Small fabrication shops weld flanges, pipe stubs and vessel ends by hand, and walk round the joint as they go.
They need a floor-standing tilting turntable, with its own controls, that turns the work under the torch.

1. Load: 300 kg with the table level, and 150 kg at any tilt up to vertical. The load's centre lies up to 100 mm from the table's face and 35 mm off the turning axis.
2. Work up to 700 mm across must turn clear of floor and machine, also with the table vertical.
3. Tilt: 0 to 90 degrees, set once per job by one person. The table must stay where it is left.
4. Turning: endless, both ways, 0.25 to 2.5 rpm. The off-centre load may slow it by no more than 5 %.
5. The welder's hands are busy, so starting and stopping must not need them. Letting go must stop both table and arc. Nothing may start by itself after a power cut. The welding set has a two-wire trigger input for a dry contact.
6. Welding current is 300 A, and its return lead ends in an M12 lug. The current must not damage running parts.
7. Users clamp with M12 and M14 bolts, on circles from 180 to 360 mm.
8. The stand must fit a floor space 600 mm wide and 700 mm deep. The level face may be no higher than 650 mm. Complete mass is at most 110 kg.
9. Floors are concrete and may be drilled for M10 anchors. Supply is an earthed 230 V, 50 Hz socket. Use is indoors, among spatter and grinding dust.
10. Volume is 300 a year. The maker is a sheet-metal and machining shop. Its lathe swings 300 mm, and no press tools or special cutters will be made for this product.

# The design

**1. What the load does at each tilt**

I put the table's face 130 mm from the tilt axis, which leaves room for a spindle and its bearings.
- Vertical, 150 kg sits 230 mm before the axis: 150 x 9.81 x 0.23 = 338 N m. The 38 kg plate adds about 43 N m. I design the tilt for 390 N m.
- Turning against the offset takes 150 x 9.81 x 0.035 = 52 N m. With friction and a starting margin I ask for 75 N m.
- Level, the pivots carry 300 kg and about 69 kg of cradle, drive and plate: 3.6 kN.

**2. Two uprights, with the tilt axis under the table**

A tilt axis through the load's centre would remove most of the 390 N m. But the uprights would then stand outside 700 mm work, and the floor space is 600 mm wide. A single upright on one side would take 3.6 kN x 0.184 m = 660 N m sideways in its level case. So two uprights stand 362 mm apart, under the plate.

The axis is 430 mm above the floor, which puts the level face at 560 mm. With the table vertical, the nearest part of the stand is the inner top corner of a foot: √(165² + 369²) = 404 mm from the turning axis. Work of 350 mm radius clears it.

**3. Keeping the right foot down**

The tilt gear sits on the right upright, so that frame takes the whole moment. It carries about half of 220 kg, or 1.08 kN. 390 / 1.08 puts the resultant 360 mm before the axis, beyond the toe at 267 mm, so the rear would lift. The feet therefore have M10 anchor holes, 386 x 520 mm apart, and the vertical rating requires them.

The feet are 55 x 55 x 3 mm tube. The uprights are 6 mm S355 with folded edges, joined by two 22 mm tie rods.

**4. Tilting 390 N m by hand, and holding it**

A pinned quadrant with a 500 mm lever would need 780 N from the operator. A motor is hard to justify for a setting made once per job. I choose a worm and handwheel.
- The worm is module 2, single-start, 24 mm pitch diameter. It drives a 96-tooth wheel, so 90 degrees take 24 turns.
- Tooth force is 390 / 0.0963 = 4.05 kN. At a friction of 0.1 the worm needs 9.3 N m, or 150 N on a grip at 62.5 mm radius. That is heavy.
- The lead angle of 4.8 degrees locks down to a friction of about 0.08. A small clamp lever only stops a light load rocking in the backlash, 0.15 / 96.3 rad = 0.09 degrees.
- Greased teeth that are shaken can fall below that friction and let the load sink. So a sprung 6 mm pin in the worm block drops into one of four holes in the worm's neck, and locks the tilt in steps of 90 / 96 = 0.94 degrees. It holds 390 / 96 = 4.1 N m at about 7 mm radius: 590 N, or 21 MPa in shear and, 4 mm from its sleeve, 110 MPa in bending, under even mild steel's 235. Pulled and turned, it stays out while the wheel is cranked, and must then be let in again.
- A whole wheel would reach 99 mm from the axis, where M14 bolt tails behind the table come to 95 mm. A 132 degree sector, open toward the table, avoids them.
- The sector is ductile iron, with flanks that wrap the worm. A ball cutter mills them, since no special hob will be made. I estimate 400 MPa on the flanks against 490 allowed, still to be tested.

Both worm bearings sit in one bore of one block, so they stay in line when the upright gives. A double-row 3202 takes thrust both ways and a 6202 floats.

The cradle swings on 30 mm trunnions in bronze bushes. The right bush carries about 4.5 kN, or some 9 MPa. The right pivot locates the cradle sideways and the left one floats. Welded dogs meet a block at 0 and 90 degrees.

**5. Carrying the plate without loading the reducer**

Hanging the plate on a 25 mm stub in the reducer's hollow shaft would bend the stub with about 365 N m where it leaves the reducer: 238 MPa, reversed every turn, before the keyway's notch. So the plate has its own spindle in two 30209 taper rollers, back to back, with load centres 57 mm apart. The upper one sees 328 N m / 0.057 m = 5.8 kN, against a rating above 60 kN. The reducer passes torque only.

One 115 mm spigot on the bearing housing centres both the cradle and the reducer. The cradle is a folded 8 mm channel between 14 mm cheeks. Level, it bends to about 50 MPa, against a yield of 235.

**6. Turning slowly and evenly**

A 120 W, 1800 rpm DC motor drives through 12:1 and 60:1, which gives 2.5 rpm. At 6.3 A it would give 0.61 N m x 720 x 0.37 = 160 N m, more than the 120 rated for the reducer, so the speed board limits it to 4.7 A. That leaves about 120 N m, against 75 needed. The worm reducer is meant to hold the load at rest; its lead angle isn't in the model, so holding 52 N m has to be confirmed before release. The speed board raises the voltage with motor current to hold speed, and a trimmer sets by how much.

**7. A plate that clamps work and clears the frame**

The plate is 500 x 28 mm. Six 16 mm slots take bolts on circles from 162 to 404 mm. Nut ways 12 mm deep sink the nuts, so M14 tails up to 7 mm behind the plate pass the uprights by 5 mm. Tails over 12 mm would strike, so the manual must limit them. Rings in the face help centring.

**8. Welding current past the bearings**

A copper shoe presses on the plate's back at 237 mm radius, outside the nut ways, which end at 221 mm. The spring gives 7 N/mm x 11 mm = 77 N. A 50 mm² braid leads to an insulated M12 brass terminal, so the bearings are not the intended path.

**9. Foot control and wiring**

A sprung pedal runs the table only while held, and nothing latches. A foot resting on it would start the table when power returns, so after power-up the speed board blocks both direction relays until it has seen the pedal open. The trigger contact closes only while a direction relay feeds the motor. The drive runs on 24 V and the stand isn't earthed, so welding current has no wired path to the mains earth.

The control box stands apart. Its plugs have different pole counts, so none fits another's socket. The motor cable climbs the left upright in two clips and hangs in a loop for the tilt. No cable reaches the table, so it turns endlessly.

**Making, at 300 a year**
- Uprights, cradle channel, bracket, control case, cover: laser-cut and folded.
- Cheeks: laser-cut, then faced and bored after welding, so that both pivots line up.
- Trunnions, bosses, spindle, housing, worm: turned. Worm journals and spindle seats are ground.
- Sector: sand-cast, then machined.
- Faceplate: flame-cut and milled, rings included, because it is too wide for the lathe.
- Bought: reducer, gearmotor, bearings, handwheel, clamp lever, lock pin, tooth wipers, pedal, power supply, switches, connectors, fasteners.

**Assembly and service**
1. Weld the side frames and cradle. Screw on bosses and trunnions, and slide the sector onto its key.
2. Fit the spindle in its housing and set the lock nut. Two screws hold the housing, so the reducer can later come off below without disturbing it.
3. Add reducer, motor and brush gear. Close the side frames round the cradle.
4. Put the lock pin and the wipers on the worm block, once its bearings and worm are in. Fit the block on one dowel and swing it into mesh within its screws' play. The same movement later takes up wear.
5. Screw on the plate from the front. Connect the box and set its trimmers with the cover off. The insulation over its 230 V terminals, needed for that, has still to be drawn.

**Check against the brief**
1. Load: the sums above cover pivots, tilt gear, level cradle and spindle bearings, with the feet bolted down. The uprights, the welds and the cradle's twist at 390 N m aren't shown, and must be worked out first; proof load to be tested. 300 kg is for the level table only.
2. 700 mm work: met, 808 mm clears the stand. The loose control box must be placed outside the work's path.
3. Tilt: 0 to 90 degrees met. With the lock pin in, the table stays where it is left, in steps of 0.94 degrees; holding under vibration is to be tested. A dog welded 0.3 mm off at 69 mm radius shifts its end of the tilt by 0.25 degrees, or 24 degrees of the worm, so the last hole can lie up to 0.94 degrees short of level or vertical. To lock at the ends themselves, the stops need setting screws, which aren't in the model yet. A pin left out is a weak spot, since shaken teeth can then let the load sink. A switch that blocks the pedal until the pin is in must be added; the model has none. The 150 N crank is a weak spot that stays open: the buyer must be asked whether one person can wind 24 turns at it. If not, it needs a larger handwheel or a second gear stage.
4. Turning: endless, both ways and 2.5 rpm met. 0.25 rpm and the 5 % limit are to be tested.
5. Hands-free start and stop: met. With the pedal up, nothing starts when power returns; with a foot still on it, the board waits until the pedal has been let go, so the restart rule is met too. An emergency-stop button is missed. The power toggle also stops everything, unless the trigger's relay sticks. So a latching stop button that opens both the 24 V line and the trigger line must be added within the welder's reach before release. Its place, its own plug on the box, and contacts that can break the motor's 4.7 A of direct current have still to be worked out; the model doesn't have it.
6. 300 A: separate path provided, insulated from the cradle, so the bearings stay out of the circuit as long as the return isn't clipped to the stand; heating to be tested.
7. Bolt circles: met, 162 to 404 mm.
8. Floor space: met, about 522 x 605 mm with lever, crank and tilting table at their widest. Face height: met, 560 mm. Mass: estimated at 95 kg; to be weighed.
9. Anchors and supply: met. The tilt mesh is open and greased, so dust will reach it and it needs cleaning. No fixed cover can enclose the sector: level, its front end stands 99 mm before the axis, where the bolt tails pass at 95 mm once the table is vertical. So two nylon wipers on the worm block brush the teeth on both sides of the mesh; how well they keep it clean is to be tested. Spatter can fall through the slots onto the motor and its rubber lead; a guard for them has yet to be designed. The control case has no louvres, which would let dust in; its heat at full load has to be tested.
10. Volume and tooling: met, with no press tool or special cutter.

One more trade-off: at 6.3 A the motor would reach 160 N m, above the reducer's 120, so a jammed table could overload it. The limit is therefore set at about 6.3 x 120 / 160 = 4.7 A, which still covers the 75 N m needed. The efficiency of 0.37 is an estimate, so the torque of the jammed table must be measured before the limit is fixed.

design.py (build123d, millimetres) builds the pieces and their assembly, and ends with product, the parts list, where each made piece names the folder of its shop programs. Its other words: bodies: what moves as one, the first standing still; joins: how the copies of a body hold; joints: a tree, each at 0 in the pose drawn; stops: copies that meet at the end of a range; couples: gears, screws, belts and cables; springs: their two ends; cables: drawn only; order: each copy with the way it comes from, and how far; show: about six seconds of the product at work; beside: lies by the product; carries: the load of its use; yearly: how many are made in a year; spec: the ratings, loads, sizes and flows of such a product; turn: leaves its place by turning; drives: what moves each axis; tools: tool points with their payload; unit: two parts of one bought reducer or screw. Part 1 of 3:

FILE: design.py
"""Tilting welding positioner, 300 kg flat and 150 kg upright, with its control box and pedal."""
import math
from functools import cache

from build123d import *


# ---------------------------------------------------------------- axes
PIVOT_Z = 430  # tilt axis above the floor
FACE = 130  # face of the table from the tilt axis
TILT = 46
TILT_MAX = 90
TURN = 22

# ---------------------------------------------------------------- side frames
FOOT_X = 193
FOOT_FRONT, FOOT_REAR = -267, 297
FOOT_L = FOOT_REAR - FOOT_FRONT
TUBE, TUBE_WALL, TUBE_R = 55, 3, 6
MITRE = 40
MITRE_R = 0.2  # on the sawn edges
SHEET = 6  # pads, uprights and brush bracket
SHEET_R = 7.5  # their inside bend radius
LEAD_IN = 0.5  # at the mouths of bores
EDGE_BREAK = 0.3  # on cut edges that a hand meets
PAD_L = 65
ANCHOR_D, ANCHOR_IN = 11, 22  # for M10 floor bolts, which the upright rating needs: the whole tilt moment enters the right frame
FOOT_TOP = SHEET + TUBE
UPRIGHT_X = 181  # inner face
UPRIGHT_OUT = UPRIGHT_X + SHEET
UPRIGHT_FRONT, UPRIGHT_REAR, UPRIGHT_TOP = -90, 180, 511
UPRIGHT_LIP = 28  # folded edges, over all
FRONT_LIP_TOP, LIP_CUT, LIP_R = 413, (11, 18), 4
SLOPE_END = -15  # where the top falls away, to clear the table
ROD_D, ROD_Z, ROD_Y = 22, 122, (-30, 125)
ROD_WASHER = (10.5, 30, 2.5)  # ISO 7093
ROD_THREAD = 24
SPARE_Y, SPARE_Z, SPARE_D = (74, 160), 178, 9  # for hanging a control box on the left upright
STOP_W, STOP_T = 40, 16  # one block on the left upright, two dogs on the left cheek
CABLE_D, MOTOR_LEAD_D, CLIP_LEG, CLIP_WALL = 7, 6, 1.8, 2.3
CABLE_CLIP = dict(cable=CABLE_D, m=5, wide=12, reach=12)
LEAD_CLIP = dict(cable=MOTOR_LEAD_D, m=8, wide=16, reach=13)  # cushioned, under the reducer
CLIP_IN, CLIP_Z = 7, (190, 110)  # screws of the cable clips, in the left rear lip

# ---------------------------------------------------------------- pivots
BOSS_D, BOSS_L, BOSS_FLANGE_D, BOSS_FLANGE_T = 56, 31, 90, 10
BOSS_SPIGOT_D, BOSS_SPIGOT_L, BOSS_PCD, BOSS_SINK = 46, 11.5, 72, 6
BUSH_D, BUSH_L, BUSH_FLANGE_D, BUSH_FLANGE_T = 36, 18, 44, 3  # short, so that its play takes the quarter degree that the upright twists at full load
JOURNAL_D, BUSH_CLOSES = 30, 0.07  # the bush is bored larger by what it closes when pressed in
POCKET_W, POCKET_DEEP = 3, 1  # grease pocket round the middle of the bush
RUN, LOCATE, WIDE_LOCATE = 0.1, 0.04, 0.14  # running play, and play of small and large spigots
PRESS, BEARING_FIT, CUP_FIT = 0.08, 0.025, 0.05  # interference of bushes, bearing cones and bearing cups
CLAMP_AT, CLAMP_SEAT, CLAMP_SEAT_D = 22, 27, 14  # along the boss; its spot face from the axis
CAP_T = 4
CAP_THREAD = 18
END_PLAY = {-1: 1.5, 1: 0.15}  # at shoulder and cap: the right pivot locates the cradle, the left one floats
SHOULDER_X = {hand: UPRIGHT_OUT - BOSS_SPIGOT_L - BUSH_FLANGE_T - play for hand, play in END_PLAY.items()}
TRUNNION_END = {hand: UPRIGHT_OUT + BOSS_L + play for hand, play in END_PLAY.items()}
LEVER_L, LEVER_HUB, LEVER_H, LEVER_STUD = 63, 16, 16, 16
LEVER_SWING = 105  # from tight until it meets the upright

# ---------------------------------------------------------------- cradle, from the crossing of the axes
CHANNEL_T, CHANNEL_R, CHANNEL_W, CHANNEL_TOP = 8, 10, 178, 43
CHANNEL_LEFT, CHANNEL_RIGHT = -145, 102
APRON_Y = CHANNEL_W / 2
APRON_SCREW_Z = 12.5
CHEEK_T, CHEEK_LAND, CHEEK_LOW, CHEEK_CORNER = 14, 6, 48, 20
CHEEK_SEAT, CHEEK_SEAT_D = 12, 86  # what is left under the trunnion's seat, which is milled after welding
STOP_AT = APRON_Y - STOP_W / 2  # the block's middle, behind and below the axis: the rear dog meets its top, the front dog its front
TRUNNION_D, TRUNNION_T, TRUNNION_PCD, TRUNNION_SPIGOT = 84, 14, 66, 8
M8_SINK_D, M8_SINK = 14.5, 8.5  # for the head of an ISO 4762 M8
DOWEL_D, DOWEL_L, DOWEL_OUT = 8.01, 20, 8  # 8 m6; the last stands out of its flange
DOWEL_DRILL, DOWEL_TIGHT, DOWEL_FREE = 7.8, 7.98, 8.03  # reamed P7 where it stays, E7 where it parts
SEAT_D, SEAT_PLAY = 50, 0.1  # under the sector
KEY_ROOM, SET_SCREW_L = 0.3, 12  # over a key
SECTOR_KEY = (14, 9, 40, 5.5)  # DIN 6885: width, height, length, depth in the shaft

# ---------------------------------------------------------------- tilt gear
# At the rated 390 N m the teeth pass 4.3 kN on lines at least 27 long in all: 400 MPa on the flanks and 110 MPa at the roots, in EN-GJS-700-2, which bears 490 and 420.
# Its flanks are the worm's own envelope, so that the two touch along lines; a ball cutter mills them, since the shop has no hob like the worm.
# At a friction of 0.1 the worm then takes 9.3 N m: 150 N on the grip, or 70 N a hand on the rim. It locks itself down to a friction of 0.08.
MODULE, TEETH, PRESSURE, BACKLASH = 2, 96, 20, 0.15
WORM_CLEARANCE, SECTOR_CLEARANCE, ROOT_ROUND = 0.4, 0.5, 0.7  # at their roots; the height of the sector's round root
WORM_PITCH_D, WORM_L = 24, 44
HELIX = math.degrees(math.asin(MODULE / WORM_PITCH_D))  # under 5 degrees
LEAD = math.pi * MODULE / math.cos(math.radians(HELIX))
SECTOR_R = MODULE * TEETH / 2 / math.cos(math.radians(HELIX))
CENTRES = SECTOR_R + WORM_PITCH_D / 2
WORM_X, WORM_RISE = 155, 22
SECTOR_RIM, SECTOR_W, SECTOR_ARC, SECTOR_HUB_D = 99, 30, 132, 84
TOOTH_FACE, SECTOR_SHOULDER = 18, 83  # the teeth stand on a narrower rim, which dips into the worm block's window
SECTOR_SLIDE = 1  # room on the trunnion, so that the worm centres the throat before the set screw is tightened
SECTOR_HUB_END = CHANNEL_RIGHT + CHEEK_SEAT + TRUNNION_T + SECTOR_SLIDE - WORM_X
KEY_ANGLE = 90 + WORM_RISE - TILT  # the sector's key in the cradle
# The rear bearing, a 3202-2RS, takes the thrust both ways; the front one, a 6202-2RS, floats in the same bore
WORM_JOURNAL, WORM_BEARING_D, WORM_RING_D, THRUST_W, FLOATING_W = 15, 35, 21.5, 15.9, 11
BALL_D, BALL_PCD, BALL_PLAY = 6, 25.3, 0.03
WORM_FIT, WORM_NECK_D, WORM_SHANK_D, CENTRE_HOLE = 0.012, 19, 14.8, 3.2  # m5
SHAFT_CIRCLIP = dict(seat=WORM_JOURNAL, groove=14.3, slot=1.6, t=1.5, band=2.4, lug=4.8, gap=3.3)  # DIN 471, heavy type
BORE_CIRCLIP = dict(seat=WORM_BEARING_D, groove=37, slot=1.6, t=1.5, band=-3.4, lug=-5.4, gap=6.8)  # DIN 472
BLOCK_END, BLOCK_H, BLOCK_CORNER = 72, 48, 10  # its ends from the mesh
BLOCK_HALF = UPRIGHT_X - WORM_X
BLOCK_SCREWS, BLOCK_SCREW_AT, M8_WASHER = 32, 57, (8.4, 16, 1.6)
BLOCK_SEAT, BLOCK_BORE, BLOCK_WAIST, BLOCK_THREAD = 69, WORM_BEARING_D + 0.02, 30, 10.5  # one H7 bore, from the front to the rear bearing's shoulder
BLOCK_DRILLED = 12.5  # the tap holes end clear of the bearing seats, and take a bottoming tap
WINDOW_R, WINDOW_W = SECTOR_RIM + 2, TOOTH_FACE + 4  # for the sector; the bore under it holds the grease
BLOCK_DOWEL_AT, BLOCK_DOWEL_L = 61, 12  # it takes the worm's thrust, and ends flush with the upright
BLOCK_DOWEL_HOLE = BLOCK_DOWEL_L - SHEET + 1
THRUST_AT = BLOCK_SEAT - THRUST_W
FLOATING_AT = BLOCK_END - FLOATING_W - 5
WHEEL_D, WHEEL_RIM, WHEEL_DISH = 140, 15, 27
WHEEL_AT, WHEEL_HUB_D, WHEEL_HUB_L, WHEEL_BORE = 182, 30, 24, 12
WHEEL_KEY, WHEEL_WASHER = (4, 4, 18, 2.5), (4.3, 20, 1.5)  # DIN 6885
GRIP_R = (WHEEL_D - WHEEL_RIM) / 2
WHEEL_THREAD, GRIP_SEAT, GRIP_L, GRIP_PIN = 12, 9, 60, 8
# A sprung pin in the worm block locks the worm's neck. With the dogs exactly in place, its holes are wide enough to take it at both ends of the tilt, and as drawn;
# welding shifts the dogs, so the last hole can lie up to 0.94 degrees short of an end
LOCK_AT, LOCK_HOLES, LOCK_HOLE_D, LOCK_DEEP = 37, 4, 7.2, 5
LOCK_PIN, LOCK_TRAVEL, LOCK_THREAD, LOCK_PITCH, LOCK_L, LOCK_IN, LOCK_HEAD = 6, 6, 12, 1.5, 20, 13, (17, 8)
LOCK_TURN = -(TEETH * TILT % (360 / LOCK_HOLES)) / 2
WIPER_AT, WIPER_L, WIPER_W, WIPER_FOOT, WIPER_H, WIPER_SCREW = 65, 12, 31, 2, 12, 12.3  # on the worm block, beside its window

# ---------------------------------------------------------------- table and spindle
TABLE_D, TABLE_T, TABLE_BORE, TABLE_EDGE = 500, 28, 36, 1
TABLE_BACK = FACE - TABLE_T
SLOTS, SLOT_W, SLOT_IN, SLOT_OUT = 6, 16, 73, 210  # for M12 and M14 clamping bolts
NUT_WAY_W, NUT_WAY = 38, 12  # behind each slot, for a large M12 washer; an M14 nut, washer and tail stand 7 out of it and pass the uprights by 5
RINGS, RING_DEPTH = (75, 120, 165, 210), 0.5
RIM_LINES, LINE_DEPTH = (220, 225, 230, 235, 240, 245), 0.25
RING_VEE = 120  # milled, since the lathe swings 300 only
TABLE_PCD = 84
TABLE_RECESS, TABLE_DOWEL = 4, DOWEL_OUT + 2
SPINDLE_FLANGE_D, SPINDLE_FLANGE_T, SPINDLE_SHOULDER_D = 104, 14, 56
SPINDLE_TOP = TABLE_BACK + TABLE_RECESS
MAIN_BEARING = dict(bore=45, od=85, t=20.75, b=19, cw=16, roller=9.4, n=19, angle=14.93, lean=13.06, apex=-129.4, s=143.8)  # 30209
SHIELD_T, SHIELD_Z = 1, 89
UPPER_SEAT = SHIELD_Z - MAIN_BEARING["t"]
HOUSING_D, HOUSING_TOP, HOUSING_LOW, HOUSING_WAIST = 105, 91, 30, 77  # its spigot ends 1 above the floor of the reducer's register
LOWER_SEAT = HOUSING_LOW + 1 + MAIN_BEARING["cw"]  # the whole cup lies in its bore, behind the lead-in
TAB_T, TAB_W, TAB_DEEP, NUT_T, NUT_D, NUT_PITCH = 1.25, 6, 2.5, 10, 65, 1.5  # MB9 and KM9
NUT_TOP = LOWER_SEAT - MAIN_BEARING["t"] - TAB_T
STUB_D, STUB_TOP, STUB_END = 25, NUT_TOP - NUT_T - 1.25, -95  # in the reducer's hollow shaft
SPINDLE_KEY = (8, 7, 50, 4)  # DIN 6885
HOUSING_FLANGE_D, HOUSING_FLANGE_T = 175, 12

# ---------------------------------------------------------------- drive: worm reducer size 63, gearmotor frame 90
REDUCER_CENTRES, REDUCER_RATIO, GEARHEAD_RATIO, MOTOR_RPM = 63, 60, 12, 1800
REDUCER_HALF, REDUCER_BACK, REDUCER_H, REDUCER_SHAFT_L = 72, 102, 103, 112
REDUCER_FACE, REDUCER_FLANGE_T, REGISTER_D, REGISTER_DEEP, FLANGE_PCD, FLANGE_HOLE = 82, 10, 115, 6, 150, 11  # output flange FA
PRESS_NUT_D, PRESS_NUT_T, PRESS_NUT_SHANK, PRESS_NUT_KNURL = 16, 6, 5, 0.08  # captive under that flange, where no driver reaches
REDUCER_Z = CHANNEL_TOP - CHANNEL_T - REDUCER_FACE
REDUCER_HOLES, REDUCER_HOLE_D = (100, 85), 8.5
FOOT_RELIEF, FOOT_RELIEF_X = 3, (-58, 33)  # between the pads of its lower feet
SIDE_BOSS_D, SIDE_PCD, SIDE_THREAD = 112, 95, 13  # its free side face, with four M8 for a second flange
INPUT_FACE, INPUT_T, INPUT_PILOT, INPUT_D = 95, 14, 50, 15  # square input flange, ordered to suit the gearhead
MOTOR_SQUARE, MOTOR_PCD, GEARHEAD_L, MOTOR_FLANGE_T, MOTOR_L, MOTOR_CAP_L = 90, 104, 60, 12, 108, 34
MOTOR_GLAND = GEARHEAD_L + MOTOR_L + MOTOR_CAP_L / 2
LEAD_PLUG_AT, LEAD_PLUG_WAY = (39, 8, 240), (4, 15, 35)
LEAD_BEND = 3 * MOTOR_LEAD_D  # its least radius, for which it has room beyond the front clip

# ---------------------------------------------------------------- welding return
BRUSH_X, BRUSH_Y, TERMINAL_Y = 0, 237, 160  # the shoe runs outside the nut ways; the crank's grip passes 60 from the bracket
BRACKET_W, BRACKET_SCREWS, BRACKET_NOSE = 60, 30, 22
SHOE_D, SHOE_T, STEM_D, STEM_END, STEM_THREAD = 25, 10, 12, -4, 20
GUIDE_D, GUIDE_HEAD_D, GUIDE_HEAD, GUIDE_L = 20, 30, 22, 20
SPRING_D, SPRING_WIRE, SPRING_COILS, SPRING_FREE = 20, 2, 4, 38
SPRING_L = TABLE_BACK - SHOE_T - CHANNEL_TOP - GUIDE_HEAD
SPRING_SEAT_D, SPRING_SEAT, BRUSH_TRAVEL = 15.7, 3, 4
GUIDE_TOP = GUIDE_HEAD + SPRING_L - SPRING_SEAT - BRUSH_TRAVEL  # its post centres the spring and stops the shoe
INSULATOR_T, INSULATOR_SPIGOT, TERMINAL_WASHER = 8, 2.5, (13, 30, 2.5)
LUG_T, LUG_L, LUG_TUBE, THIN_NUT, LUG_NUT, SHOE_LUG_Z = 2.6, 38, 12.4, 6, 10.8, 8.5
TERMINAL_NUT_Z = CHANNEL_TOP - SHEET - INSULATOR_T - TERMINAL_WASHER[2] - THIN_NUT

# ---------------------------------------------------------------- control box: x across, y back from its front, z up from its floor
BOX_AT, BOX_TURN = (-315, -219), 34
BOX_W, BOX_H = 106, 220
BOX_D, BOX_FEET, SKIN, SKIN_R, CORNER_GAP, RELIEF = 250, 4, 1, 1, 0.2, 1
BOX_FEET_AT = [(x, y) for x in (-35, 35) for y in (12, BOX_D - 12)]
COVER_LIP, COVER_SCREW_X, COVER_SCREW_Y = 20, 43, (30, BOX_D - 30)
ANGLE_LEG, ANGLE_L, ANGLE_X = 14, 78, -9  # spot-welded into the four corners, they tie front and back to top and floor
PANEL_W, PANEL_H, PANEL_T = 100, 214, 1
LAMP_AT, POWER_AT, DIRECTION_AT, MODE_AT, KNOB_AT = (-29, 183), (29, 183), (-29, 133), (29, 133), (0, 58)
TOGGLES = (POWER_AT, DIRECTION_AT, MODE_AT)
TOGGLE_SWING, TOGGLE_PIVOT, TOGGLE_BACK, TOGGLE_TAGS, TOGGLE_POLES = 13, 8, 28, 9.5, 5.25
TOGGLE_COLLAR = 2
BUSHING_HOLE, POT_HOLE, POT_TAB, POT_TAB_D = 12.2, 7.3, 8, 3  # for M12 and M7 bushes
KNOB_D, KNOB_CAP_D, KNOB_H, KNOB_TURN, TICKS, TICK_IN, TICK_OUT = 30, 18, 20, 300, 21, 17, 20
REAR_X, GLAND_Z, FUSE_Z, MOTOR_SOCKET_Z, PEDAL_SOCKET_Z, TRIGGER_SOCKET_Z = 20, 30, 65, 105, 148, 186
POLES = {"trigger": 2, "motor": 3, "pedal": 4}  # so that no plug fits another's socket
REAR_HOLES = ((GLAND_Z, 16.2), (FUSE_Z, BUSHING_HOLE), (MOTOR_SOCKET_Z, 20.2), (PEDAL_SOCKET_Z, 16.2), (TRIGGER_SOCKET_Z, 16.2))  # M16, M12, GX20, GX16
SUPPLY, SUPPLY_AT, SUPPLY_HOLES, SUPPLY_PITCH = (159, 97, 30), (128, 82), (117, 77), 9.5
BOARD, BOARD_AT, BOARD_HOLES, STANDOFF_L = (130, 80, 1.6), (125, 175), (120, 70), 8
SUPPLY_THREAD, SUPPLY_WASHER = 2, (3.1, 5.6, 1)  # a screw may enter no further; DIN 7980
TOOTHED_WASHER, SPRING_WASHER = (4.3, 8, 0.5), (4.1, 7.6, 0.9)  # DIN 6798 A under the rings of each earth stud, DIN 127 B under its nut
EARTH_AT, BOND_AT, COVER_EARTH_Y, RING_T = (228, 20), (200, 16), 190, 1  # studs for the cord's earth, for the bonding leads, and in the cover's lower lip
# Connectors of the board, with their first pin, the step along its edge and the number of pins. No two are alike, so no lead fits another's place;
# pedal and lamp take the outer pins of four, which a narrower plug can't bridge
PLUGS = {"supply": ((56, -24), 5.08, 2), "motor": ((56, -10), 3.96, 2), "pedal": ((57, 4), 2.5, 4), "trigger": ((57, 19), 2.5, 2),
         "speed": ((-58, -24), 2.5, 3), "direction": ((-58, -10), 2, 3), "mode": ((-58, 4), 2, 2), "lamp": ((-58, 16), 2, 4)}
PLUG_HIGH = {5.08: 10, 3.96: 11, 2.5: 7, 2: 6}  # terminal block, and JST VH, XH and PH
PEDAL_AT, PEDAL_W, PEDAL_L, PEDAL_H, PEDAL_REAR, PEDAL_HINGE, PEDAL_SWING = (-12, 400), 100, 200, 112, 70, (60, 26), 6
MAINS_PLUG_AT, MAINS_PLUG_D, MAINS_PLUG_L = (-88, 490), 40, 62

# ---------------------------------------------------------------- threads: pitch, clearance hole
PITCH = {3: 0.5, 4: 0.7, 5: 0.8, 6: 1, 8: 1.25, 10: 1.5, 12: 1.75}
CLEAR = {3: 3.4, 4: 4.5, 5: 5.5, 6: 6.6, 8: 9, 10: 11}
UP, DOWN = (Align.CENTER, Align.CENTER, Align.MIN), (Align.CENTER, Align.CENTER, Align.MAX)


def polar(r, angle):
    return r * math.cos(math.radians(angle)), r * math.sin(math.radians(angle))


def four(pcd, start=45):
    """Four places on a bolt circle."""
    return [polar(pcd / 2, start + 90 * k) for k in range(4)]


def grid(at, spacing):
    return [(at[0] + i * spacing[0] / 2, at[1] + j * spacing[1] / 2) for i in (-1, 1) for j in (-1, 1)]


def chamfered(points):
    """An outline in which a third number on a corner is its chamfer."""
    out = []
    for k, p in enumerate(points):
        if len(p) == 2:
            out.append(p)
            continue
        for q in (points[k - 1], points[(k + 1) % len(points)]):
            share = p[2] / math.dist(p[:2], q[:2])
            out.append((p[0] + (q[0] - p[0]) * share, p[1] + (q[1] - p[1]) * share))
    return out


def outline(points, plane=Plane.XY):
    with BuildSketch(plane) as sketch:
        with BuildLine():
            Polyline(*chamfered(points), close=True)
        make_face()
    return sketch.sketch


def half_section(points):
    """Half the section of a round piece, as (radius, z)."""
    return outline(points, Plane.XZ)


def channel_section(width, depth, t, r, plane):
    """A folded U: its back lies on the plane's x axis, its legs rise to depth."""
    with BuildSketch(plane) as sketch:
        RectangleRounded(width, 2 * (depth + r + t), r + t, align=(Align.CENTER, Align.MIN))
        with Locations((0, t)):
            RectangleRounded(width - 2 * t, 2 * (depth + r), r, align=(Align.CENTER, Align.MIN), mode=Mode.SUBTRACT)
        Rectangle(width, depth, align=(Align.CENTER, Align.MIN), mode=Mode.INTERSECT)
    return sketch.sketch


def drilled(d, depth):
    Cylinder(d / 2, depth, align=DOWN, mode=Mode.SUBTRACT)


def lead_in(d):
    Cone(d / 2, d / 2 + LEAD_IN, LEAD_IN, align=DOWN, mode=Mode.SUBTRACT)


def tap_drill_depth(m, depth):
    return depth + 2 * PITCH[m]


def tapped(m, depth):
    """A blind tapped hole, with the drilled hole that runs on under it."""
    drilled(m, depth)
    drilled(m - PITCH[m], tap_drill_depth(m, depth))


def keyseat(key, shaft_d, z):
    """The sketch of a key's seat, on the +x side of a shaft along z."""
    with BuildSketch(Plane((shaft_d / 2 - key[3], 0, z), x_dir=(0, 0, 1), z_dir=(1, 0, 0))) as sketch:
        SlotOverall(key[2], key[0])
    return sketch.sketch


def key_top(key, shaft_d):
    return shaft_d / 2 - key[3] + key[1]


def hub_keyway(key, shaft_d, length):
    Box(key_top(key, shaft_d) + KEY_ROOM, key[0], length, align=(Align.MIN, Align.CENTER, Align.CENTER), mode=Mode.SUBTRACT)


# ================================================================ frame
def make_foot():
    run = TUBE * math.tan(math.radians(MITRE))
    with BuildPart() as foot:
        with BuildSketch(Plane.XZ):
            RectangleRounded(TUBE, TUBE, TUBE_R)
            RectangleRounded(TUBE - 2 * TUBE_WALL, TUBE - 2 * TUBE_WALL, TUBE_R - TUBE_WALL, mode=Mode.SUBTRACT)
        extrude(amount=FOOT_L / 2, both=True)
        side = [(-FOOT_L / 2, -TUBE / 2), (FOOT_L / 2, -TUBE / 2), (FOOT_L / 2 - run, TUBE / 2), (run - FOOT_L / 2, TUBE / 2)]
        extrude(outline(side, Plane.YZ), TUBE, both=True, mode=Mode.INTERSECT)
        mitres = foot.faces().sort_by(Axis.Y)
        fillet(mitres[0].edges() + mitres[-1].edges(), MITRE_R)
        with Locations((0, FOOT_L / 2 - ANCHOR_IN, 0), (0, ANCHOR_IN - FOOT_L / 2, 0)):
            drilled(ANCHOR_D, TUBE)
    return foot.part


def make_foot_pad():
    with BuildPart() as pad:
        with BuildSketch():
            RectangleRounded(TUBE, PAD_L, 2, align=(Align.CENTER, Align.MIN))
            with Locations((0, ANCHOR_IN)):
                Circle(ANCHOR_D / 2, mode=Mode.SUBTRACT)
        extrude(amount=SHEET)
    return pad.part


def on_worm_line(along, across):
    """(y, z) of a place along the tilt worm from the mesh, and across it toward the pivot."""
    c, s = polar(1, WORM_RISE)
    return along * c + (CENTRES - across) * s, PIVOT_Z + along * s - (CENTRES - across) * c


BLOCK_THREADS = grid((0, 0), (2 * BLOCK_SCREW_AT, BLOCK_SCREWS))
BLOCK_HOLES = [on_worm_line(*p) for p in BLOCK_THREADS]
BLOCK_DOWEL = on_worm_line(BLOCK_DOWEL_AT, 0)


def upright_holes(hand):
    """Laser-cut holes of the web, as (y, z, diameter); hand is 1 on the right and -1 on the left."""
    holes = [(0, PIVOT_Z, BOSS_SPIGOT_D + 0.3)] + [(y, ROD_Z, CLEAR[10]) for y in ROD_Y]
    return holes + [(y, z, CLEAR[8]) for y, z in BLOCK_HOLES if hand > 0]


def upright(hand):
    """The web lies in XY with the height along y; the lips are folded toward +z, the outside."""
    depth, bend = UPRIGHT_REAR - UPRIGHT_FRONT, SHEET + SHEET_R
    middle = hand * (UPRIGHT_FRONT + UPRIGHT_REAR) / 2
    with BuildPart() as side:
        extrude(channel_section(depth, UPRIGHT_LIP, SHEET, SHEET_R, Plane.XZ.shift_origin((middle, 0, 0)).offset(-UPRIGHT_TOP)), UPRIGHT_TOP - FOOT_TOP)
        slope = [(UPRIGHT_FRONT, FRONT_LIP_TOP), (UPRIGHT_FRONT + bend, FRONT_LIP_TOP), (SLOPE_END, UPRIGHT_TOP), (UPRIGHT_FRONT, UPRIGHT_TOP)]
        extrude(outline([(hand * y, z) for y, z in slope]), UPRIGHT_LIP, both=True, mode=Mode.SUBTRACT)
        tip = [(FRONT_LIP_TOP, UPRIGHT_LIP - LIP_CUT[0]), (FRONT_LIP_TOP, UPRIGHT_LIP), (FRONT_LIP_TOP - LIP_CUT[1], UPRIGHT_LIP)]
        extrude(outline(tip, Plane.YZ.offset(hand * UPRIGHT_FRONT)), bend, both=True, mode=Mode.SUBTRACT)
        fillet(side.edges().filter_by(Axis.X).group_by(Axis.Y)[-1].sort_by(Axis.Z)[-1], LIP_R)
        chamfer(side.edges().filter_by(Axis.Y).group_by(Axis.Z)[-1], EDGE_BREAK)  # along the lips, and on over the top
        for y, z, d in upright_holes(hand):
            with Locations((hand * y, z, SHEET)):
                drilled(d, SHEET)
        with Locations(*[(u, PIVOT_Z + v, SHEET) for u, v in four(BOSS_PCD)]):
            drilled(6, SHEET)  # M6
        if hand < 0:
            with Locations(*[Plane((-UPRIGHT_REAR, z, UPRIGHT_LIP - CLIP_IN), z_dir=(-1, 0, 0)).location for z in CLIP_Z]):
                drilled(5, SHEET)  # M5
            with Locations(*[(-y, SPARE_Z, SHEET) for y in SPARE_Y]):
                drilled(SPARE_D, SHEET)
        else:
            with Locations((*BLOCK_DOWEL, SHEET)):
                drilled(DOWEL_FREE, SHEET)
    return side.part


def make_left_upright():
    return upright(-1)


def make_right_upright():
    return upright(1)


def make_tilt_stop():
    with BuildPart() as stop:
        Box(STOP_W, STOP_W, STOP_T, align=UP)
    return stop.part


def make_tie_rod():
    with BuildPart() as rod:
        Cylinder(ROD_D / 2, 2 * UPRIGHT_X)
        chamfer(rod.edges().filter_by(GeomType.CIRCLE), 0.5)
        with Locations(Pos(0, 0, UPRIGHT_X), Pos(0, 0, -UPRIGHT_X) * Rot(180, 0, 0)):
            tapped(10, ROD_THREAD)
    return rod.part


BOSS_OUTSIDE = [(BOSS_SPIGOT_D / 2, -BOSS_SPIGOT_L, 1), (BOSS_SPIGOT_D / 2, 0), (BOSS_FLANGE_D / 2, 0, 0.5), (BOSS_FLANGE_D / 2, BOSS_FLANGE_T, 1),
                (BOSS_D / 2, BOSS_FLANGE_T), (BOSS_D / 2, BOSS_L, 0.5)]
BOSS_SEAT_END = BUSH_L - BOSS_SPIGOT_L + 0.5
BOSS_INSIDE = [(JOURNAL_D / 2 + 0.5, BOSS_L), (JOURNAL_D / 2 + 0.5, BOSS_SEAT_END), (BUSH_D / 2, BOSS_SEAT_END), (BUSH_D / 2, -BOSS_SPIGOT_L, 0.8)]


def make_pivot_boss():
    with BuildPart() as boss:
        revolve(half_section(BOSS_OUTSIDE + BOSS_INSIDE), Axis.Z)
        with Locations(*[(*p, BOSS_FLANGE_T) for p in four(BOSS_PCD)]):
            CounterBoreHole(CLEAR[6] / 2, 5.5, BOSS_SINK, BOSS_FLANGE_T)
        with Locations(Plane((0, BOSS_D / 2, CLAMP_AT), z_dir=(0, 1, 0))):  # M8: the clamp on the right, a plug on the left
            CounterBoreHole(4, CLAMP_SEAT_D / 2, BOSS_D / 2 - CLAMP_SEAT, BOSS_D / 2)
    return boss.part


BUSH_BORE = JOURNAL_D + BUSH_CLOSES
BUSH_SECTION = [(BUSH_BORE / 2, -BUSH_FLANGE_T, 0.8), (BUSH_FLANGE_D / 2, -BUSH_FLANGE_T, 0.3), (BUSH_FLANGE_D / 2, 0), ((BUSH_D + PRESS) / 2, 0),
                ((BUSH_D + PRESS) / 2, BUSH_L, 0.8), (BUSH_BORE / 2, BUSH_L)]


def make_pivot_bush():
    with BuildPart() as bush:
        revolve(half_section(BUSH_SECTION), Axis.Z)
        with Locations((0, 0, BUSH_L / 2)):
            Cylinder(BUSH_BORE / 2 + POCKET_DEEP, POCKET_W, mode=Mode.SUBTRACT)
    return bush.part


def make_pivot_cap():
    with BuildPart() as cap:
        with BuildSketch():
            Circle(BOSS_D / 2)
            Circle(CLEAR[10] / 2, mode=Mode.SUBTRACT)
        extrude(amount=CAP_T)
    return cap.part


# ================================================================ cradle
BRACKET_HOLES = (BRUSH_X - BRACKET_SCREWS / 2, BRUSH_X + BRACKET_SCREWS / 2)
HOUSING_SCREWS = four(FLANGE_PCD, 0)[::2]  # they hold and clock the housing with the reducer off
CHANNEL_HOLES = [(0, 0, REGISTER_D)] + [(x, y, CLEAR[8]) for x, y in four(FLANGE_PCD)] + [(x, y, 8) for x, y in HOUSING_SCREWS]


def make_cradle_channel():
    end = Plane((CHANNEL_LEFT, 0, CHANNEL_TOP), x_dir=(0, -1, 0), z_dir=(1, 0, 0))
    with BuildPart() as channel:
        extrude(channel_section(CHANNEL_W, CHANNEL_TOP, CHANNEL_T, CHANNEL_R, end), CHANNEL_RIGHT - CHANNEL_LEFT)
        for x, y, d in CHANNEL_HOLES:
            with Locations((x, y, CHANNEL_TOP)):
                drilled(d, CHANNEL_T)
        with Locations((0, 0, CHANNEL_TOP)):
            lead_in(REGISTER_D)
        with Locations(*[Plane((x, APRON_Y, APRON_SCREW_Z), z_dir=(0, 1, 0)).location for x in BRACKET_HOLES]):
            drilled(8, CHANNEL_T)  # M8
    return channel.part


def trunnion_dowels(turn):
    return four(TRUNNION_PCD, 90 - turn)[::2]


def cheek_outline(hand):
    """Corners and their radii. The left cheek carries a stop dog in each lower corner; the right one tapers to the trunnion."""
    wide, top = APRON_Y + CHEEK_LAND, CHANNEL_TOP + CHEEK_LAND
    low = [(side * wide, STOP_W / 2 - STOP_AT - CHEEK_LAND, CHEEK_LAND) for side in (-1, 1)]
    if hand > 0:
        low = [(-wide, -CHEEK_LAND, CHEEK_LAND), (-CHEEK_CORNER, -CHEEK_LOW, CHEEK_CORNER), (CHEEK_CORNER, -CHEEK_LOW, CHEEK_CORNER), (wide, -CHEEK_LAND, CHEEK_LAND)]
    return low + [(wide, top, CHEEK_CORNER), (-wide, top, CHEEK_CORNER)]


def cheek(hand):
    corners = cheek_outline(hand)
    with BuildPart() as plate:
        with BuildSketch() as blank:
            Polygon(*[c[:2] for c in corners], align=None)
            for x, y, r in corners:
                fillet(blank.vertices().sort_by_distance((x, y, 0))[0], r)
        extrude(amount=CHEEK_T)
        Hole(JOURNAL_D / 2)
        with Locations((0, 0, CHEEK_T)):
            drilled(CHEEK_SEAT_D, CHEEK_T - CHEEK_SEAT)
        with Locations((0, 0, CHEEK_SEAT)):
            lead_in(JOURNAL_D)
        with Locations(*four(TRUNNION_PCD)):
            Hole(4)  # M8
        if hand > 0:
            with Locations(*trunnion_dowels(0)):
                Hole(DOWEL_FREE / 2)
    return plate.part


def make_left_cheek():
    return cheek(-1)


def make_right_cheek():
    return cheek(1)


def trunnion_section(hand):
    """From the spigot to the journal's end; z = 0 is the face that bears on the cheek."""
    start = (CHANNEL_RIGHT if hand > 0 else -CHANNEL_LEFT) + CHEEK_SEAT
    spigot, journal, shoulder, end = (JOURNAL_D - LOCATE) / 2, (JOURNAL_D - RUN) / 2, SHOULDER_X[hand] - start, TRUNNION_END[hand] - start
    seat = [((SEAT_D - SEAT_PLAY) / 2, TRUNNION_T), ((SEAT_D - SEAT_PLAY) / 2, shoulder, 0.8)] if hand > 0 else []
    return [(0, -TRUNNION_SPIGOT), (spigot, -TRUNNION_SPIGOT, 1), (spigot, 0), (TRUNNION_D / 2, 0, 0.5), (TRUNNION_D / 2, TRUNNION_T, 0.5),
            *seat, (journal, shoulder), (journal, end, 1), (0, end)]


SECTOR_KEY_AT = (TRUNNION_T + SHOULDER_X[1] - CHANNEL_RIGHT - CHEEK_SEAT) / 2


def trunnion_screws(hand):
    return four(TRUNNION_PCD, 45 - KEY_ANGLE * (hand > 0))


def trunnion(hand):
    section = trunnion_section(hand)
    with BuildPart() as shaft:
        revolve(half_section(section), Axis.Z)
        with Locations((0, 0, section[-1][1])):
            tapped(10, CAP_THREAD)
        with Locations(*[(*p, TRUNNION_T) for p in trunnion_screws(hand)]):
            CounterBoreHole(CLEAR[8] / 2, M8_SINK_D / 2, M8_SINK, TRUNNION_T)
        if hand > 0:
            extrude(keyseat(SECTOR_KEY, SEAT_D, SECTOR_KEY_AT), SEAT_D / 4, mode=Mode.SUBTRACT)
            with Locations(*[(*p, TRUNNION_T) for p in trunnion_dowels(KEY_ANGLE)]):
                drilled(DOWEL_TIGHT, TRUNNION_T)
    return shaft.part


def make_left_trunnion():
    return trunnion(-1)


def make_right_trunnion():
    return trunnion(1)


# ================================================================ tilt gear
SECTOR_CORNER = polar(SECTOR_RIM, 180 - SECTOR_ARC / 2)
SECTOR_TANGENT = polar(SECTOR_HUB_D / 2, 180 - SECTOR_ARC / 2 - math.degrees(math.acos(SECTOR_HUB_D / 2 / SECTOR_RIM)))
THROAT_R, ROOT_R = WORM_PITCH_D / 2 - MODULE, WORM_PITCH_D / 2 + MODULE + SECTOR_CLEARANCE  # tips and roots of the teeth, about the worm's axis
FLANK = math.tan(math.radians(PRESSURE))


def sector_blank():
    """The teeth look toward -x, the keyway toward +x."""
    (cx, cy), (tx, ty) = SECTOR_CORNER, SECTOR_TANGENT
    with BuildPart() as blank:
        with BuildSketch(Plane.XY.offset(-SECTOR_W / 2)):
            with BuildLine():
                ThreePointArc((cx, cy), (-SECTOR_RIM, 0), (cx, -cy))
                Line((cx, -cy), (tx, -ty))
                ThreePointArc((tx, -ty), (SECTOR_HUB_D / 2, 0), (tx, ty))
                Line((tx, ty), (cx, cy))
            make_face()
        extrude(amount=SECTOR_W)
        with BuildSketch(Plane.XY.offset(SECTOR_HUB_END)):
            Circle(SECTOR_HUB_D / 2)
        extrude(amount=-SECTOR_W / 2 - SECTOR_HUB_END)
    return blank.part


def groove_width(r):
    return LEAD / 2 + 2 * (r - WORM_PITCH_D / 2) * FLANK


def touched(r, z, side):
    """The place on a flank of the gap on +x that the right-handed worm touches with its radius r, in the plane z; side is 1 toward +y."""
    reach, rise = math.sqrt(r ** 2 - z ** 2), LEAD / 2 / math.pi
    x, y = CENTRES - reach, rise * math.asin(z / r) + side * (LEAD - groove_width(r) + BACKLASH) / 2
    slope = rise * z / r ** 2 + side * FLANK * reach / r
    action = (SECTOR_R - x) / slope  # the flank's normal passes through the pitch point
    return polar(math.hypot(x, action), math.degrees(math.atan2(action, x) + (y - action) / SECTOR_R))


def tooth_flank(radius, z, side):
    """The same flank, at a radius of the sector."""
    inner, outer = math.hypot(z, THROAT_R / 2), ROOT_R + MODULE / 2
    while outer - inner > 1e-7:
        r = (inner + outer) / 2
        inner, outer = (r, outer) if math.hypot(*touched(r, z, side)) > radius else (inner, r)
    return touched(r, z, side)


def tooth_gap(z):
    root, foot = (CENTRES - math.sqrt(r ** 2 - z ** 2) for r in (ROOT_R, ROOT_R - ROOT_ROUND))
    top = SECTOR_RIM + 0.5
    left, right = ([tooth_flank(r, z, side) for r in (foot, (foot + top) / 2, top)] for side in (1, -1))
    with BuildSketch(Plane.XY.offset(z)) as gap:
        with BuildLine():
            ThreePointArc(*left)
            Line(left[-1], right[-1])
            ThreePointArc(*right[::-1])
            ThreePointArc(right[0], (root, (left[0][1] + right[0][1]) / 2), left[0])
        make_face()
    return gap.sketch


TOOTH_STEP = 360 / TEETH
GAPS_BESIDE = math.floor(SECTOR_ARC / 2 / TOOTH_STEP)  # to each side of the middle one


def make_tilt_sector():
    """Part of a throated worm wheel: its flanks wrap round the worm, and meet it in lines."""
    with BuildPart() as gap:
        loft([tooth_gap(k * (TOOTH_FACE + 1) / 10) for k in range(-5, 6)])
    with BuildPart() as sector:
        add(sector_blank())
        with BuildSketch(Plane.XY.offset(TOOTH_FACE / 2), Plane.XY.offset(-SECTOR_W / 2)):
            Circle(CENTRES)
            Circle(SECTOR_SHOULDER, mode=Mode.SUBTRACT)
        extrude(amount=(SECTOR_W - TOOTH_FACE) / 2, mode=Mode.SUBTRACT)
        Torus(CENTRES, THROAT_R, mode=Mode.SUBTRACT)
        with PolarLocations(0, 2 * GAPS_BESIDE + 1, 180 - GAPS_BESIDE * TOOTH_STEP, 2 * GAPS_BESIDE * TOOTH_STEP, endpoint=True):
            add(gap.part, mode=Mode.SUBTRACT)
        Hole(SEAT_D / 2)
        with Locations(Pos(0, 0, SECTOR_HUB_END) * Rot(180, 0, 0)):
            lead_in(SEAT_D)
        hub_keyway(SECTOR_KEY, SEAT_D, -2 * SECTOR_HUB_END)
        with Locations(Plane.YZ.offset(SECTOR_HUB_D / 2)):
            drilled(8, SECTOR_HUB_D / 2)  # M8 set screw, on the key
    return sector.part


WORM_TIP, WORM_ROOT = WORM_PITCH_D / 2 + MODULE, THROAT_R - WORM_CLEARANCE
WORM_END, WORM_TOP, WORM_TURNS = BLOCK_END - 2, WHEEL_AT + WHEEL_HUB_L - 1, math.ceil(WORM_L / 2 / LEAD)
WORM_GROOVE = BLOCK_SEAT
WHEEL_KEY_AT = WHEEL_AT + WHEEL_HUB_L / 2


def worm_section(stock=0):
    """The worm's shaft; stock is what the journals carry before grinding."""
    journal, neck, shank = (WORM_JOURNAL + WORM_FIT) / 2 + stock, WORM_NECK_D / 2, WORM_SHANK_D / 2
    stub, bevel = (WHEEL_BORE - LOCATE) / 2, WORM_TIP - neck
    return [(0, -WORM_END), (journal, -WORM_END, 1 + stock), (journal, -FLOATING_AT), (neck, -FLOATING_AT), (neck, -WORM_L / 2),
            (WORM_TIP, bevel - WORM_L / 2), (WORM_TIP, WORM_L / 2 - bevel), (neck, WORM_L / 2), (neck, THRUST_AT), (journal, THRUST_AT),
            (journal, WORM_GROOVE + 4), (shank, WORM_GROOVE + 6), (shank, WHEEL_AT), (stub, WHEEL_AT), (stub, WORM_TOP, 0.5), (0, WORM_TOP)]


def make_tilt_worm():
    corners = [(r, side * groove_width(r) / 2) for r, side in ((WORM_ROOT, -1), (WORM_TIP + 0.5, -1), (WORM_TIP + 0.5, 1), (WORM_ROOT, 1))]
    with BuildPart() as groove:
        with BuildLine() as path:
            Helix(LEAD, LEAD, WORM_PITCH_D / 2)
        sweep(half_section(corners), path.line, is_frenet=True)
    with BuildPart() as worm:
        revolve(half_section(worm_section()), Axis.Z)
        for turn in range(-WORM_TURNS, WORM_TURNS + 1):  # a crest faces the sector, at -y
            with Locations((0, 0, (turn - 0.25) * LEAD)):
                add(groove.part, mode=Mode.SUBTRACT)
        with BuildSketch(Plane.XY.offset(WORM_GROOVE)):
            Circle(WORM_NECK_D / 2)
            Circle(SHAFT_CIRCLIP["groove"] / 2, mode=Mode.SUBTRACT)
        extrude(amount=SHAFT_CIRCLIP["slot"], mode=Mode.SUBTRACT)
        extrude(keyseat(WHEEL_KEY, WHEEL_BORE, WHEEL_KEY_AT), WHEEL_BORE, mode=Mode.SUBTRACT)
        with Locations((0, 0, WORM_TOP)):
            tapped(4, WHEEL_THREAD)
        with Locations(*[Pos(0, 0, LOCK_AT) * Rot(0, 0, LOCK_TURN + k * 360 / LOCK_HOLES) * Rot(-90, 0, 0) * Pos(0, 0, WORM_NECK_D / 2 + 1) for k in range(LOCK_HOLES)]):
            drilled(LOCK_HOLE_D, LOCK_DEEP + 1)
        with Locations((0, 0, -WORM_END)):
            Cone(CENTRE_HOLE / 2, 0, CENTRE_HOLE / 2 * math.sqrt(3), align=UP, mode=Mode.SUBTRACT)
    return worm.part


BLOCK_OUTLINE = [(BLOCK_HALF, -BLOCK_H / 2), (BLOCK_HALF, BLOCK_H / 2), (-BLOCK_HALF, BLOCK_H / 2, BLOCK_CORNER), (-BLOCK_HALF, -BLOCK_H / 2, BLOCK_CORNER)]


def make_worm_block():
    """One bar carries both bearings, so that they stay in line when the upright gives. The worm lies along z, the foot toward +x, the sector toward -y."""
    with BuildPart() as block:
        extrude(outline(BLOCK_OUTLINE), BLOCK_END, both=True)
        Hole(BLOCK_WAIST / 2)
        with Locations((0, 0, BLOCK_SEAT)):
            drilled(BLOCK_BORE, BLOCK_SEAT + BLOCK_END)
        with Locations(Pos(0, 0, -BLOCK_END) * Rot(180, 0, 0)):
            lead_in(BLOCK_BORE)
        with Locations((0, 0, THRUST_AT)):
            drilled(BORE_CIRCLIP["groove"], BORE_CIRCLIP["slot"])
        with Locations((0, 0, BLOCK_END)):
            lead_in(BLOCK_WAIST)
        with Locations((0, -CENTRES, 0)):
            Cylinder(WINDOW_R, WINDOW_W, rotation=(0, 90, 0), mode=Mode.SUBTRACT)
        with Locations(*[Plane((BLOCK_HALF, y, z), z_dir=(1, 0, 0)).location for z, y in BLOCK_THREADS]):
            drilled(8, BLOCK_THREAD)
            drilled(8 - PITCH[8], BLOCK_DRILLED)
        with Locations(Plane((BLOCK_HALF, 0, BLOCK_DOWEL_AT), z_dir=(1, 0, 0))):
            drilled(DOWEL_TIGHT, BLOCK_DOWEL_HOLE)
        with Locations(Plane((0, BLOCK_H / 2, LOCK_AT), z_dir=(0, 1, 0))):
            drilled(LOCK_THREAD, BLOCK_H / 2)  # M12 x 1.5, into the bore
        with Locations(*[Plane((x, -BLOCK_H / 2, z), z_dir=(0, -1, 0)).location for x, z in grid((0, 0), (2 * WIPER_SCREW, 2 * WIPER_AT))]):
            tapped(3, 5)
    return block.part


# ================================================================ table
def slot_mouths(width, plane):
    """Breaks the edges of the slots, or of their nut ways, where they open toward the plane's z."""
    with BuildSketch(plane) as mouths:
        with PolarLocations((SLOT_IN + SLOT_OUT) / 2, SLOTS):
            SlotCenterToCenter(SLOT_OUT - SLOT_IN - SLOT_W, width + 2 * EDGE_BREAK)
    extrude(mouths.sketch, -EDGE_BREAK, taper=45, mode=Mode.SUBTRACT)


def make_faceplate():
    spread = math.tan(math.radians(RING_VEE / 2))
    grooves = [(r, RING_DEPTH) for r in RINGS] + [(r, LINE_DEPTH) for r in RIM_LINES]
    face = [p for r, deep in grooves for p in ((r - deep * spread, 0), (r, -deep), (r + deep * spread, 0))]
    recess, back = TABLE_RECESS - TABLE_T, Plane((0, 0, -TABLE_T), x_dir=(1, 0, 0), z_dir=(0, 0, -1))
    section = [(TABLE_BORE / 2, 0, LEAD_IN), *face, (TABLE_D / 2, 0, TABLE_EDGE), (TABLE_D / 2, -TABLE_T, TABLE_EDGE), (SPINDLE_FLANGE_D / 2, -TABLE_T, LEAD_IN),
               (SPINDLE_FLANGE_D / 2, recess), (TABLE_BORE / 2, recess)]
    with BuildPart() as table:
        revolve(half_section(section), Axis.Z)
        with BuildSketch():
            with PolarLocations((SLOT_IN + SLOT_OUT) / 2, SLOTS):
                SlotOverall(SLOT_OUT - SLOT_IN, SLOT_W)
        extrude(amount=-TABLE_T, mode=Mode.SUBTRACT)
        with BuildSketch(Plane.XY.offset(-TABLE_T)):
            with PolarLocations((SLOT_IN + SLOT_OUT) / 2, SLOTS):
                SlotCenterToCenter(SLOT_OUT - SLOT_IN - SLOT_W, NUT_WAY_W)
        extrude(amount=NUT_WAY, mode=Mode.SUBTRACT)
        slot_mouths(SLOT_W, Plane.XY)
        slot_mouths(SLOT_W, back.offset(-NUT_WAY))
        slot_mouths(NUT_WAY_W, back)
        with Locations(*four(TABLE_PCD)):
            CounterBoreHole(CLEAR[8] / 2, M8_SINK_D / 2, M8_SINK)
            lead_in(M8_SINK_D)
        with Locations(Pos(TABLE_PCD / 2, 0, recess) * Rot(180, 0, 0)):
            drilled(DOWEL_FREE, TABLE_DOWEL)
    return table.part


THREAD_END = NUT_TOP + TAB_T
SPINDLE_SEATS = ((THREAD_END + 3, LOWER_SEAT), (UPPER_SEAT, SHIELD_Z + SHIELD_T))


def spindle_section(stock=0):
    """Stub, nut thread with its relief, two bearing seats and the flange; stock is what the seats carry before grinding."""
    stub, thread = (STUB_D - LOCATE) / 2, MAIN_BEARING["bore"] / 2
    seat, relief, waist = thread + BEARING_FIT / 2 + stock, thread - 1.2, thread - 0.3
    (a, b), (c, d) = SPINDLE_SEATS
    under = SPINDLE_TOP - SPINDLE_FLANGE_T
    return [(0, STUB_END), (stub, STUB_END, 1), (stub, STUB_TOP), (thread, STUB_TOP, 1.2), (thread, THREAD_END), (relief, THREAD_END), (relief, a), (seat, a), (seat, b),
            (waist, b + 2), (waist, c - 2), (seat, c), (seat, d), (SPINDLE_SHOULDER_D / 2, d), (SPINDLE_SHOULDER_D / 2, under), ((SPINDLE_FLANGE_D - WIDE_LOCATE) / 2, under, 0.5),
            ((SPINDLE_FLANGE_D - WIDE_LOCATE) / 2, SPINDLE_TOP, 1), (0, SPINDLE_TOP)]


TAB_SEAT = (TAB_W + 2, 0, 2 * (NUT_T + 6), TAB_DEEP)  # the groove for the washer's tab


def make_spindle():
    with BuildPart() as spindle:
        revolve(half_section(spindle_section()), Axis.Z)
        extrude(keyseat(SPINDLE_KEY, STUB_D, REDUCER_Z), STUB_D, mode=Mode.SUBTRACT)
        extrude(keyseat(TAB_SEAT, MAIN_BEARING["bore"], STUB_TOP), STUB_D, mode=Mode.SUBTRACT)
        with Locations(*[(*p, SPINDLE_TOP) for p in four(TABLE_PCD)]):
            drilled(8, SPINDLE_FLANGE_T)  # M8
        with Locations((TABLE_PCD / 2, 0, SPINDLE_TOP)):
            drilled(DOWEL_TIGHT, SPINDLE_FLANGE_T)
    return spindle.part


HOUSING_FLANGE_TOP = CHANNEL_TOP + HOUSING_FLANGE_T
HOUSING_OUTSIDE = [((REGISTER_D - WIDE_LOCATE) / 2, HOUSING_LOW, 1), ((REGISTER_D - WIDE_LOCATE) / 2, CHANNEL_TOP), (HOUSING_FLANGE_D / 2, CHANNEL_TOP, 0.5),
                   (HOUSING_FLANGE_D / 2, HOUSING_FLANGE_TOP, 1), (HOUSING_D / 2, HOUSING_FLANGE_TOP, 3), (HOUSING_D / 2, HOUSING_TOP, 1)]
HOUSING_BORE = MAIN_BEARING["od"] - CUP_FIT
HOUSING_INSIDE = [(HOUSING_BORE / 2, HOUSING_TOP, 0.8), (HOUSING_BORE / 2, UPPER_SEAT), (HOUSING_WAIST / 2, UPPER_SEAT), (HOUSING_WAIST / 2, LOWER_SEAT),
                  (HOUSING_BORE / 2, LOWER_SEAT), (HOUSING_BORE / 2, HOUSING_LOW, 0.8)]


def make_bearing_housing():
    with BuildPart() as housing:
        revolve(half_section(HOUSING_OUTSIDE + HOUSING_INSIDE), Axis.Z)
        with Locations(*four(FLANGE_PCD), *HOUSING_SCREWS):
            Hole(CLEAR[8] / 2)
    return housing.part


SHIELD_D, SHIELD_BORE = MAIN_BEARING["od"] - 1, MAIN_BEARING["bore"] + 0.2


def make_bearing_shield():
    with BuildPart() as shield:
        with BuildSketch():
            Circle(SHIELD_D / 2)
            Circle(SHIELD_BORE / 2, mode=Mode.SUBTRACT)
        extrude(amount=SHIELD_T)
    return shield.part

# ================================================================ welding return
BRACKET_END, BRACKET_R = BRUSH_Y + BRACKET_NOSE, 10


def make_brush_bracket():
    """An angle: one leg lies on the cradle's rear apron, the other runs out under the table's rim."""
    reach = BRACKET_END - APRON_Y
    edge = Plane((BRUSH_X - BRACKET_W / 2, BRACKET_END, CHANNEL_TOP), x_dir=(0, -1, 0), z_dir=(1, 0, 0))
    with BuildPart() as bracket:
        extrude(channel_section(2 * reach, CHANNEL_TOP, SHEET, SHEET_R, edge), BRACKET_W)
        split(bisect_by=Plane.XZ.offset(-BRACKET_END))
        fillet(bracket.edges().filter_by(Axis.Z).group_by(Axis.Y)[-1], BRACKET_R)
        with Locations((BRUSH_X, BRUSH_Y, CHANNEL_TOP), (BRUSH_X, TERMINAL_Y, CHANNEL_TOP)):
            drilled(GUIDE_D, SHEET)
        with Locations(*[Plane((x, APRON_Y + SHEET, APRON_SCREW_Z), z_dir=(0, 1, 0)).location for x in BRACKET_HOLES]):
            drilled(CLEAR[8], SHEET)
    return bracket.part


GUIDE_BORE = STEM_D + 0.2
GUIDE_SECTION = [(GUIDE_BORE / 2, GUIDE_TOP), (SPRING_SEAT_D / 2, GUIDE_TOP, 0.5), (SPRING_SEAT_D / 2, GUIDE_HEAD), (GUIDE_HEAD_D / 2, GUIDE_HEAD, 0.5),
                 (GUIDE_HEAD_D / 2, 0), (GUIDE_D / 2 + 0.04, 0), (GUIDE_D / 2 + 0.04, -GUIDE_L, 0.8), (GUIDE_BORE / 2, -GUIDE_L)]
INSULATOR_SECTION = [(GUIDE_BORE / 2, INSULATOR_T), (GUIDE_HEAD_D / 2, INSULATOR_T, 0.5), (GUIDE_HEAD_D / 2, 0), (GUIDE_D / 2 - 0.1, 0),
                     (GUIDE_D / 2 - 0.1, -INSULATOR_SPIGOT, 0.5), (GUIDE_BORE / 2, -INSULATOR_SPIGOT)]
SHOE_UNDER = TABLE_BACK - SHOE_T
SHOE_SECTION = [(0, TABLE_BACK), (SHOE_D / 2, TABLE_BACK, 0.5), (SHOE_D / 2, SHOE_UNDER), (SPRING_SEAT_D / 2, SHOE_UNDER), (SPRING_SEAT_D / 2, SHOE_UNDER - SPRING_SEAT, 0.5),
                (STEM_D / 2, SHOE_UNDER - SPRING_SEAT), (STEM_D / 2, STEM_END, 1.2), (0, STEM_END)]


def make_brush_guide():
    with BuildPart() as guide:
        revolve(half_section(GUIDE_SECTION), Axis.Z)
    return guide.part


def make_terminal_insulator():
    with BuildPart() as insulator:
        revolve(half_section(INSULATOR_SECTION), Axis.Z)
    return insulator.part


def make_brush_shoe():
    with BuildPart() as shoe:
        revolve(half_section(SHOE_SECTION), Axis.Z)
    return shoe.part


def make_brush_spring():
    with BuildPart() as spring:
        Cylinder(SPRING_D / 2, SPRING_L, align=UP)
        Hole(SPRING_D / 2 - SPRING_WIRE)
    return spring.part


# ================================================================ control box
LEFT_WALL = Plane.YZ.offset(-BOX_W / 2)  # its outer face; x runs back, y up, z into the box
SKIN_BEND = SKIN + SKIN_R
FRONT_HOLES = [(*p, BUSHING_HOLE) for p in (LAMP_AT, *TOGGLES)] + [(*KNOB_AT, POT_HOLE)]
WALL_HOLES = [(*p, CLEAR[3]) for p in grid(SUPPLY_AT, SUPPLY_HOLES)] + [(*p, 4.2) for p in grid(BOARD_AT, BOARD_HOLES)] + [(*EARTH_AT, 4), (*BOND_AT, 4)]
POT_TAB_AT = (KNOB_AT[0] + POT_TAB, KNOB_AT[1])
CLINCH_HOLE = 5.4


def make_control_case():
    """A tray: the left wall, with top, floor, front and back folded from it. The corners have a square relief."""
    inset, edge = SKIN_BEND + RELIEF, SKIN + CORNER_GAP
    across = Plane((-BOX_W / 2, inset, BOX_H / 2), x_dir=(0, 0, 1), z_dir=(0, 1, 0))
    along = Plane((-BOX_W / 2, BOX_D / 2, inset), x_dir=(0, -1, 0), z_dir=(0, 0, 1))
    with BuildPart() as case:
        extrude(channel_section(BOX_H, BOX_W, SKIN, SKIN_R, across), BOX_D - 2 * inset)
        extrude(channel_section(BOX_D, BOX_W, SKIN, SKIN_R, along), BOX_H - 2 * inset)
        with Locations(*[(inset / 2, BOX_D / 2, z) for z in (SKIN / 2, BOX_H - SKIN / 2)]):
            Box(BOX_W - inset, BOX_D, SKIN)
        with Locations(*[(inset / 2, y, BOX_H / 2) for y in (SKIN / 2, BOX_D - SKIN / 2)]):
            Box(BOX_W - inset, SKIN, BOX_H - 2 * edge)
        cut = case.edges().filter_by(lambda line: line.length > BOX_W / 2)
        rim, seams = cut.group_by(Axis.X)[-1], cut.filter_by(Axis.X)
        outer = [rim.group_by(Axis.Y), rim.group_by(Axis.Z), seams.group_by(Axis.Y)]
        chamfer([line for groups in outer for line in groups[0] + groups[-1]], EDGE_BREAK)  # outside, round the rim and along the corner seams
        for plane, holes in ((Plane.XZ.offset(-SKIN), FRONT_HOLES + [(*POT_TAB_AT, POT_TAB_D)]), (Plane.XZ.offset(-BOX_D), [(REAR_X, z, d) for z, d in REAR_HOLES]), (LEFT_WALL, WALL_HOLES)):
            with BuildSketch(plane):
                for u, v, d in holes:
                    with Locations((u, v)):
                        Circle(d / 2)
            extrude(amount=SKIN, mode=Mode.SUBTRACT)
        with Locations(*[(COVER_SCREW_X, y) for y in COVER_SCREW_Y]):
            Hole(CLEAR[4] / 2)
    return case.part


def make_control_cover():
    edge = SKIN + CORNER_GAP
    end = Plane((BOX_W / 2, edge, BOX_H / 2), x_dir=(0, 0, -1), z_dir=(0, 1, 0))
    with BuildPart() as cover:
        extrude(channel_section(BOX_H - 2 * SKIN, COVER_LIP, SKIN, SKIN_R, end), BOX_D - 2 * edge)
        with Locations(*[(COVER_SCREW_X, y) for y in COVER_SCREW_Y]):
            Hole(CLINCH_HOLE / 2)
        with Locations((COVER_SCREW_X, COVER_EARTH_Y, 2 * SKIN)):
            drilled(4, SKIN)
    return cover.part


def make_corner_angle():
    """Its heel lies on the x axis, its legs along +y and +z."""
    end = Plane((-ANGLE_L / 2, ANGLE_LEG, 0), x_dir=(0, 1, 0), z_dir=(1, 0, 0))
    with BuildPart() as angle:
        extrude(channel_section(2 * ANGLE_LEG, ANGLE_LEG, SKIN, SKIN_R, end), ANGLE_L)
        split(bisect_by=Plane.XZ.offset(-ANGLE_LEG))
    return angle.part


TICK_ANGLES = [90 - KNOB_TURN / 2 + k * KNOB_TURN / (TICKS - 1) for k in range(TICKS)]
PANEL_R, ENGRAVED = 2, 0.3
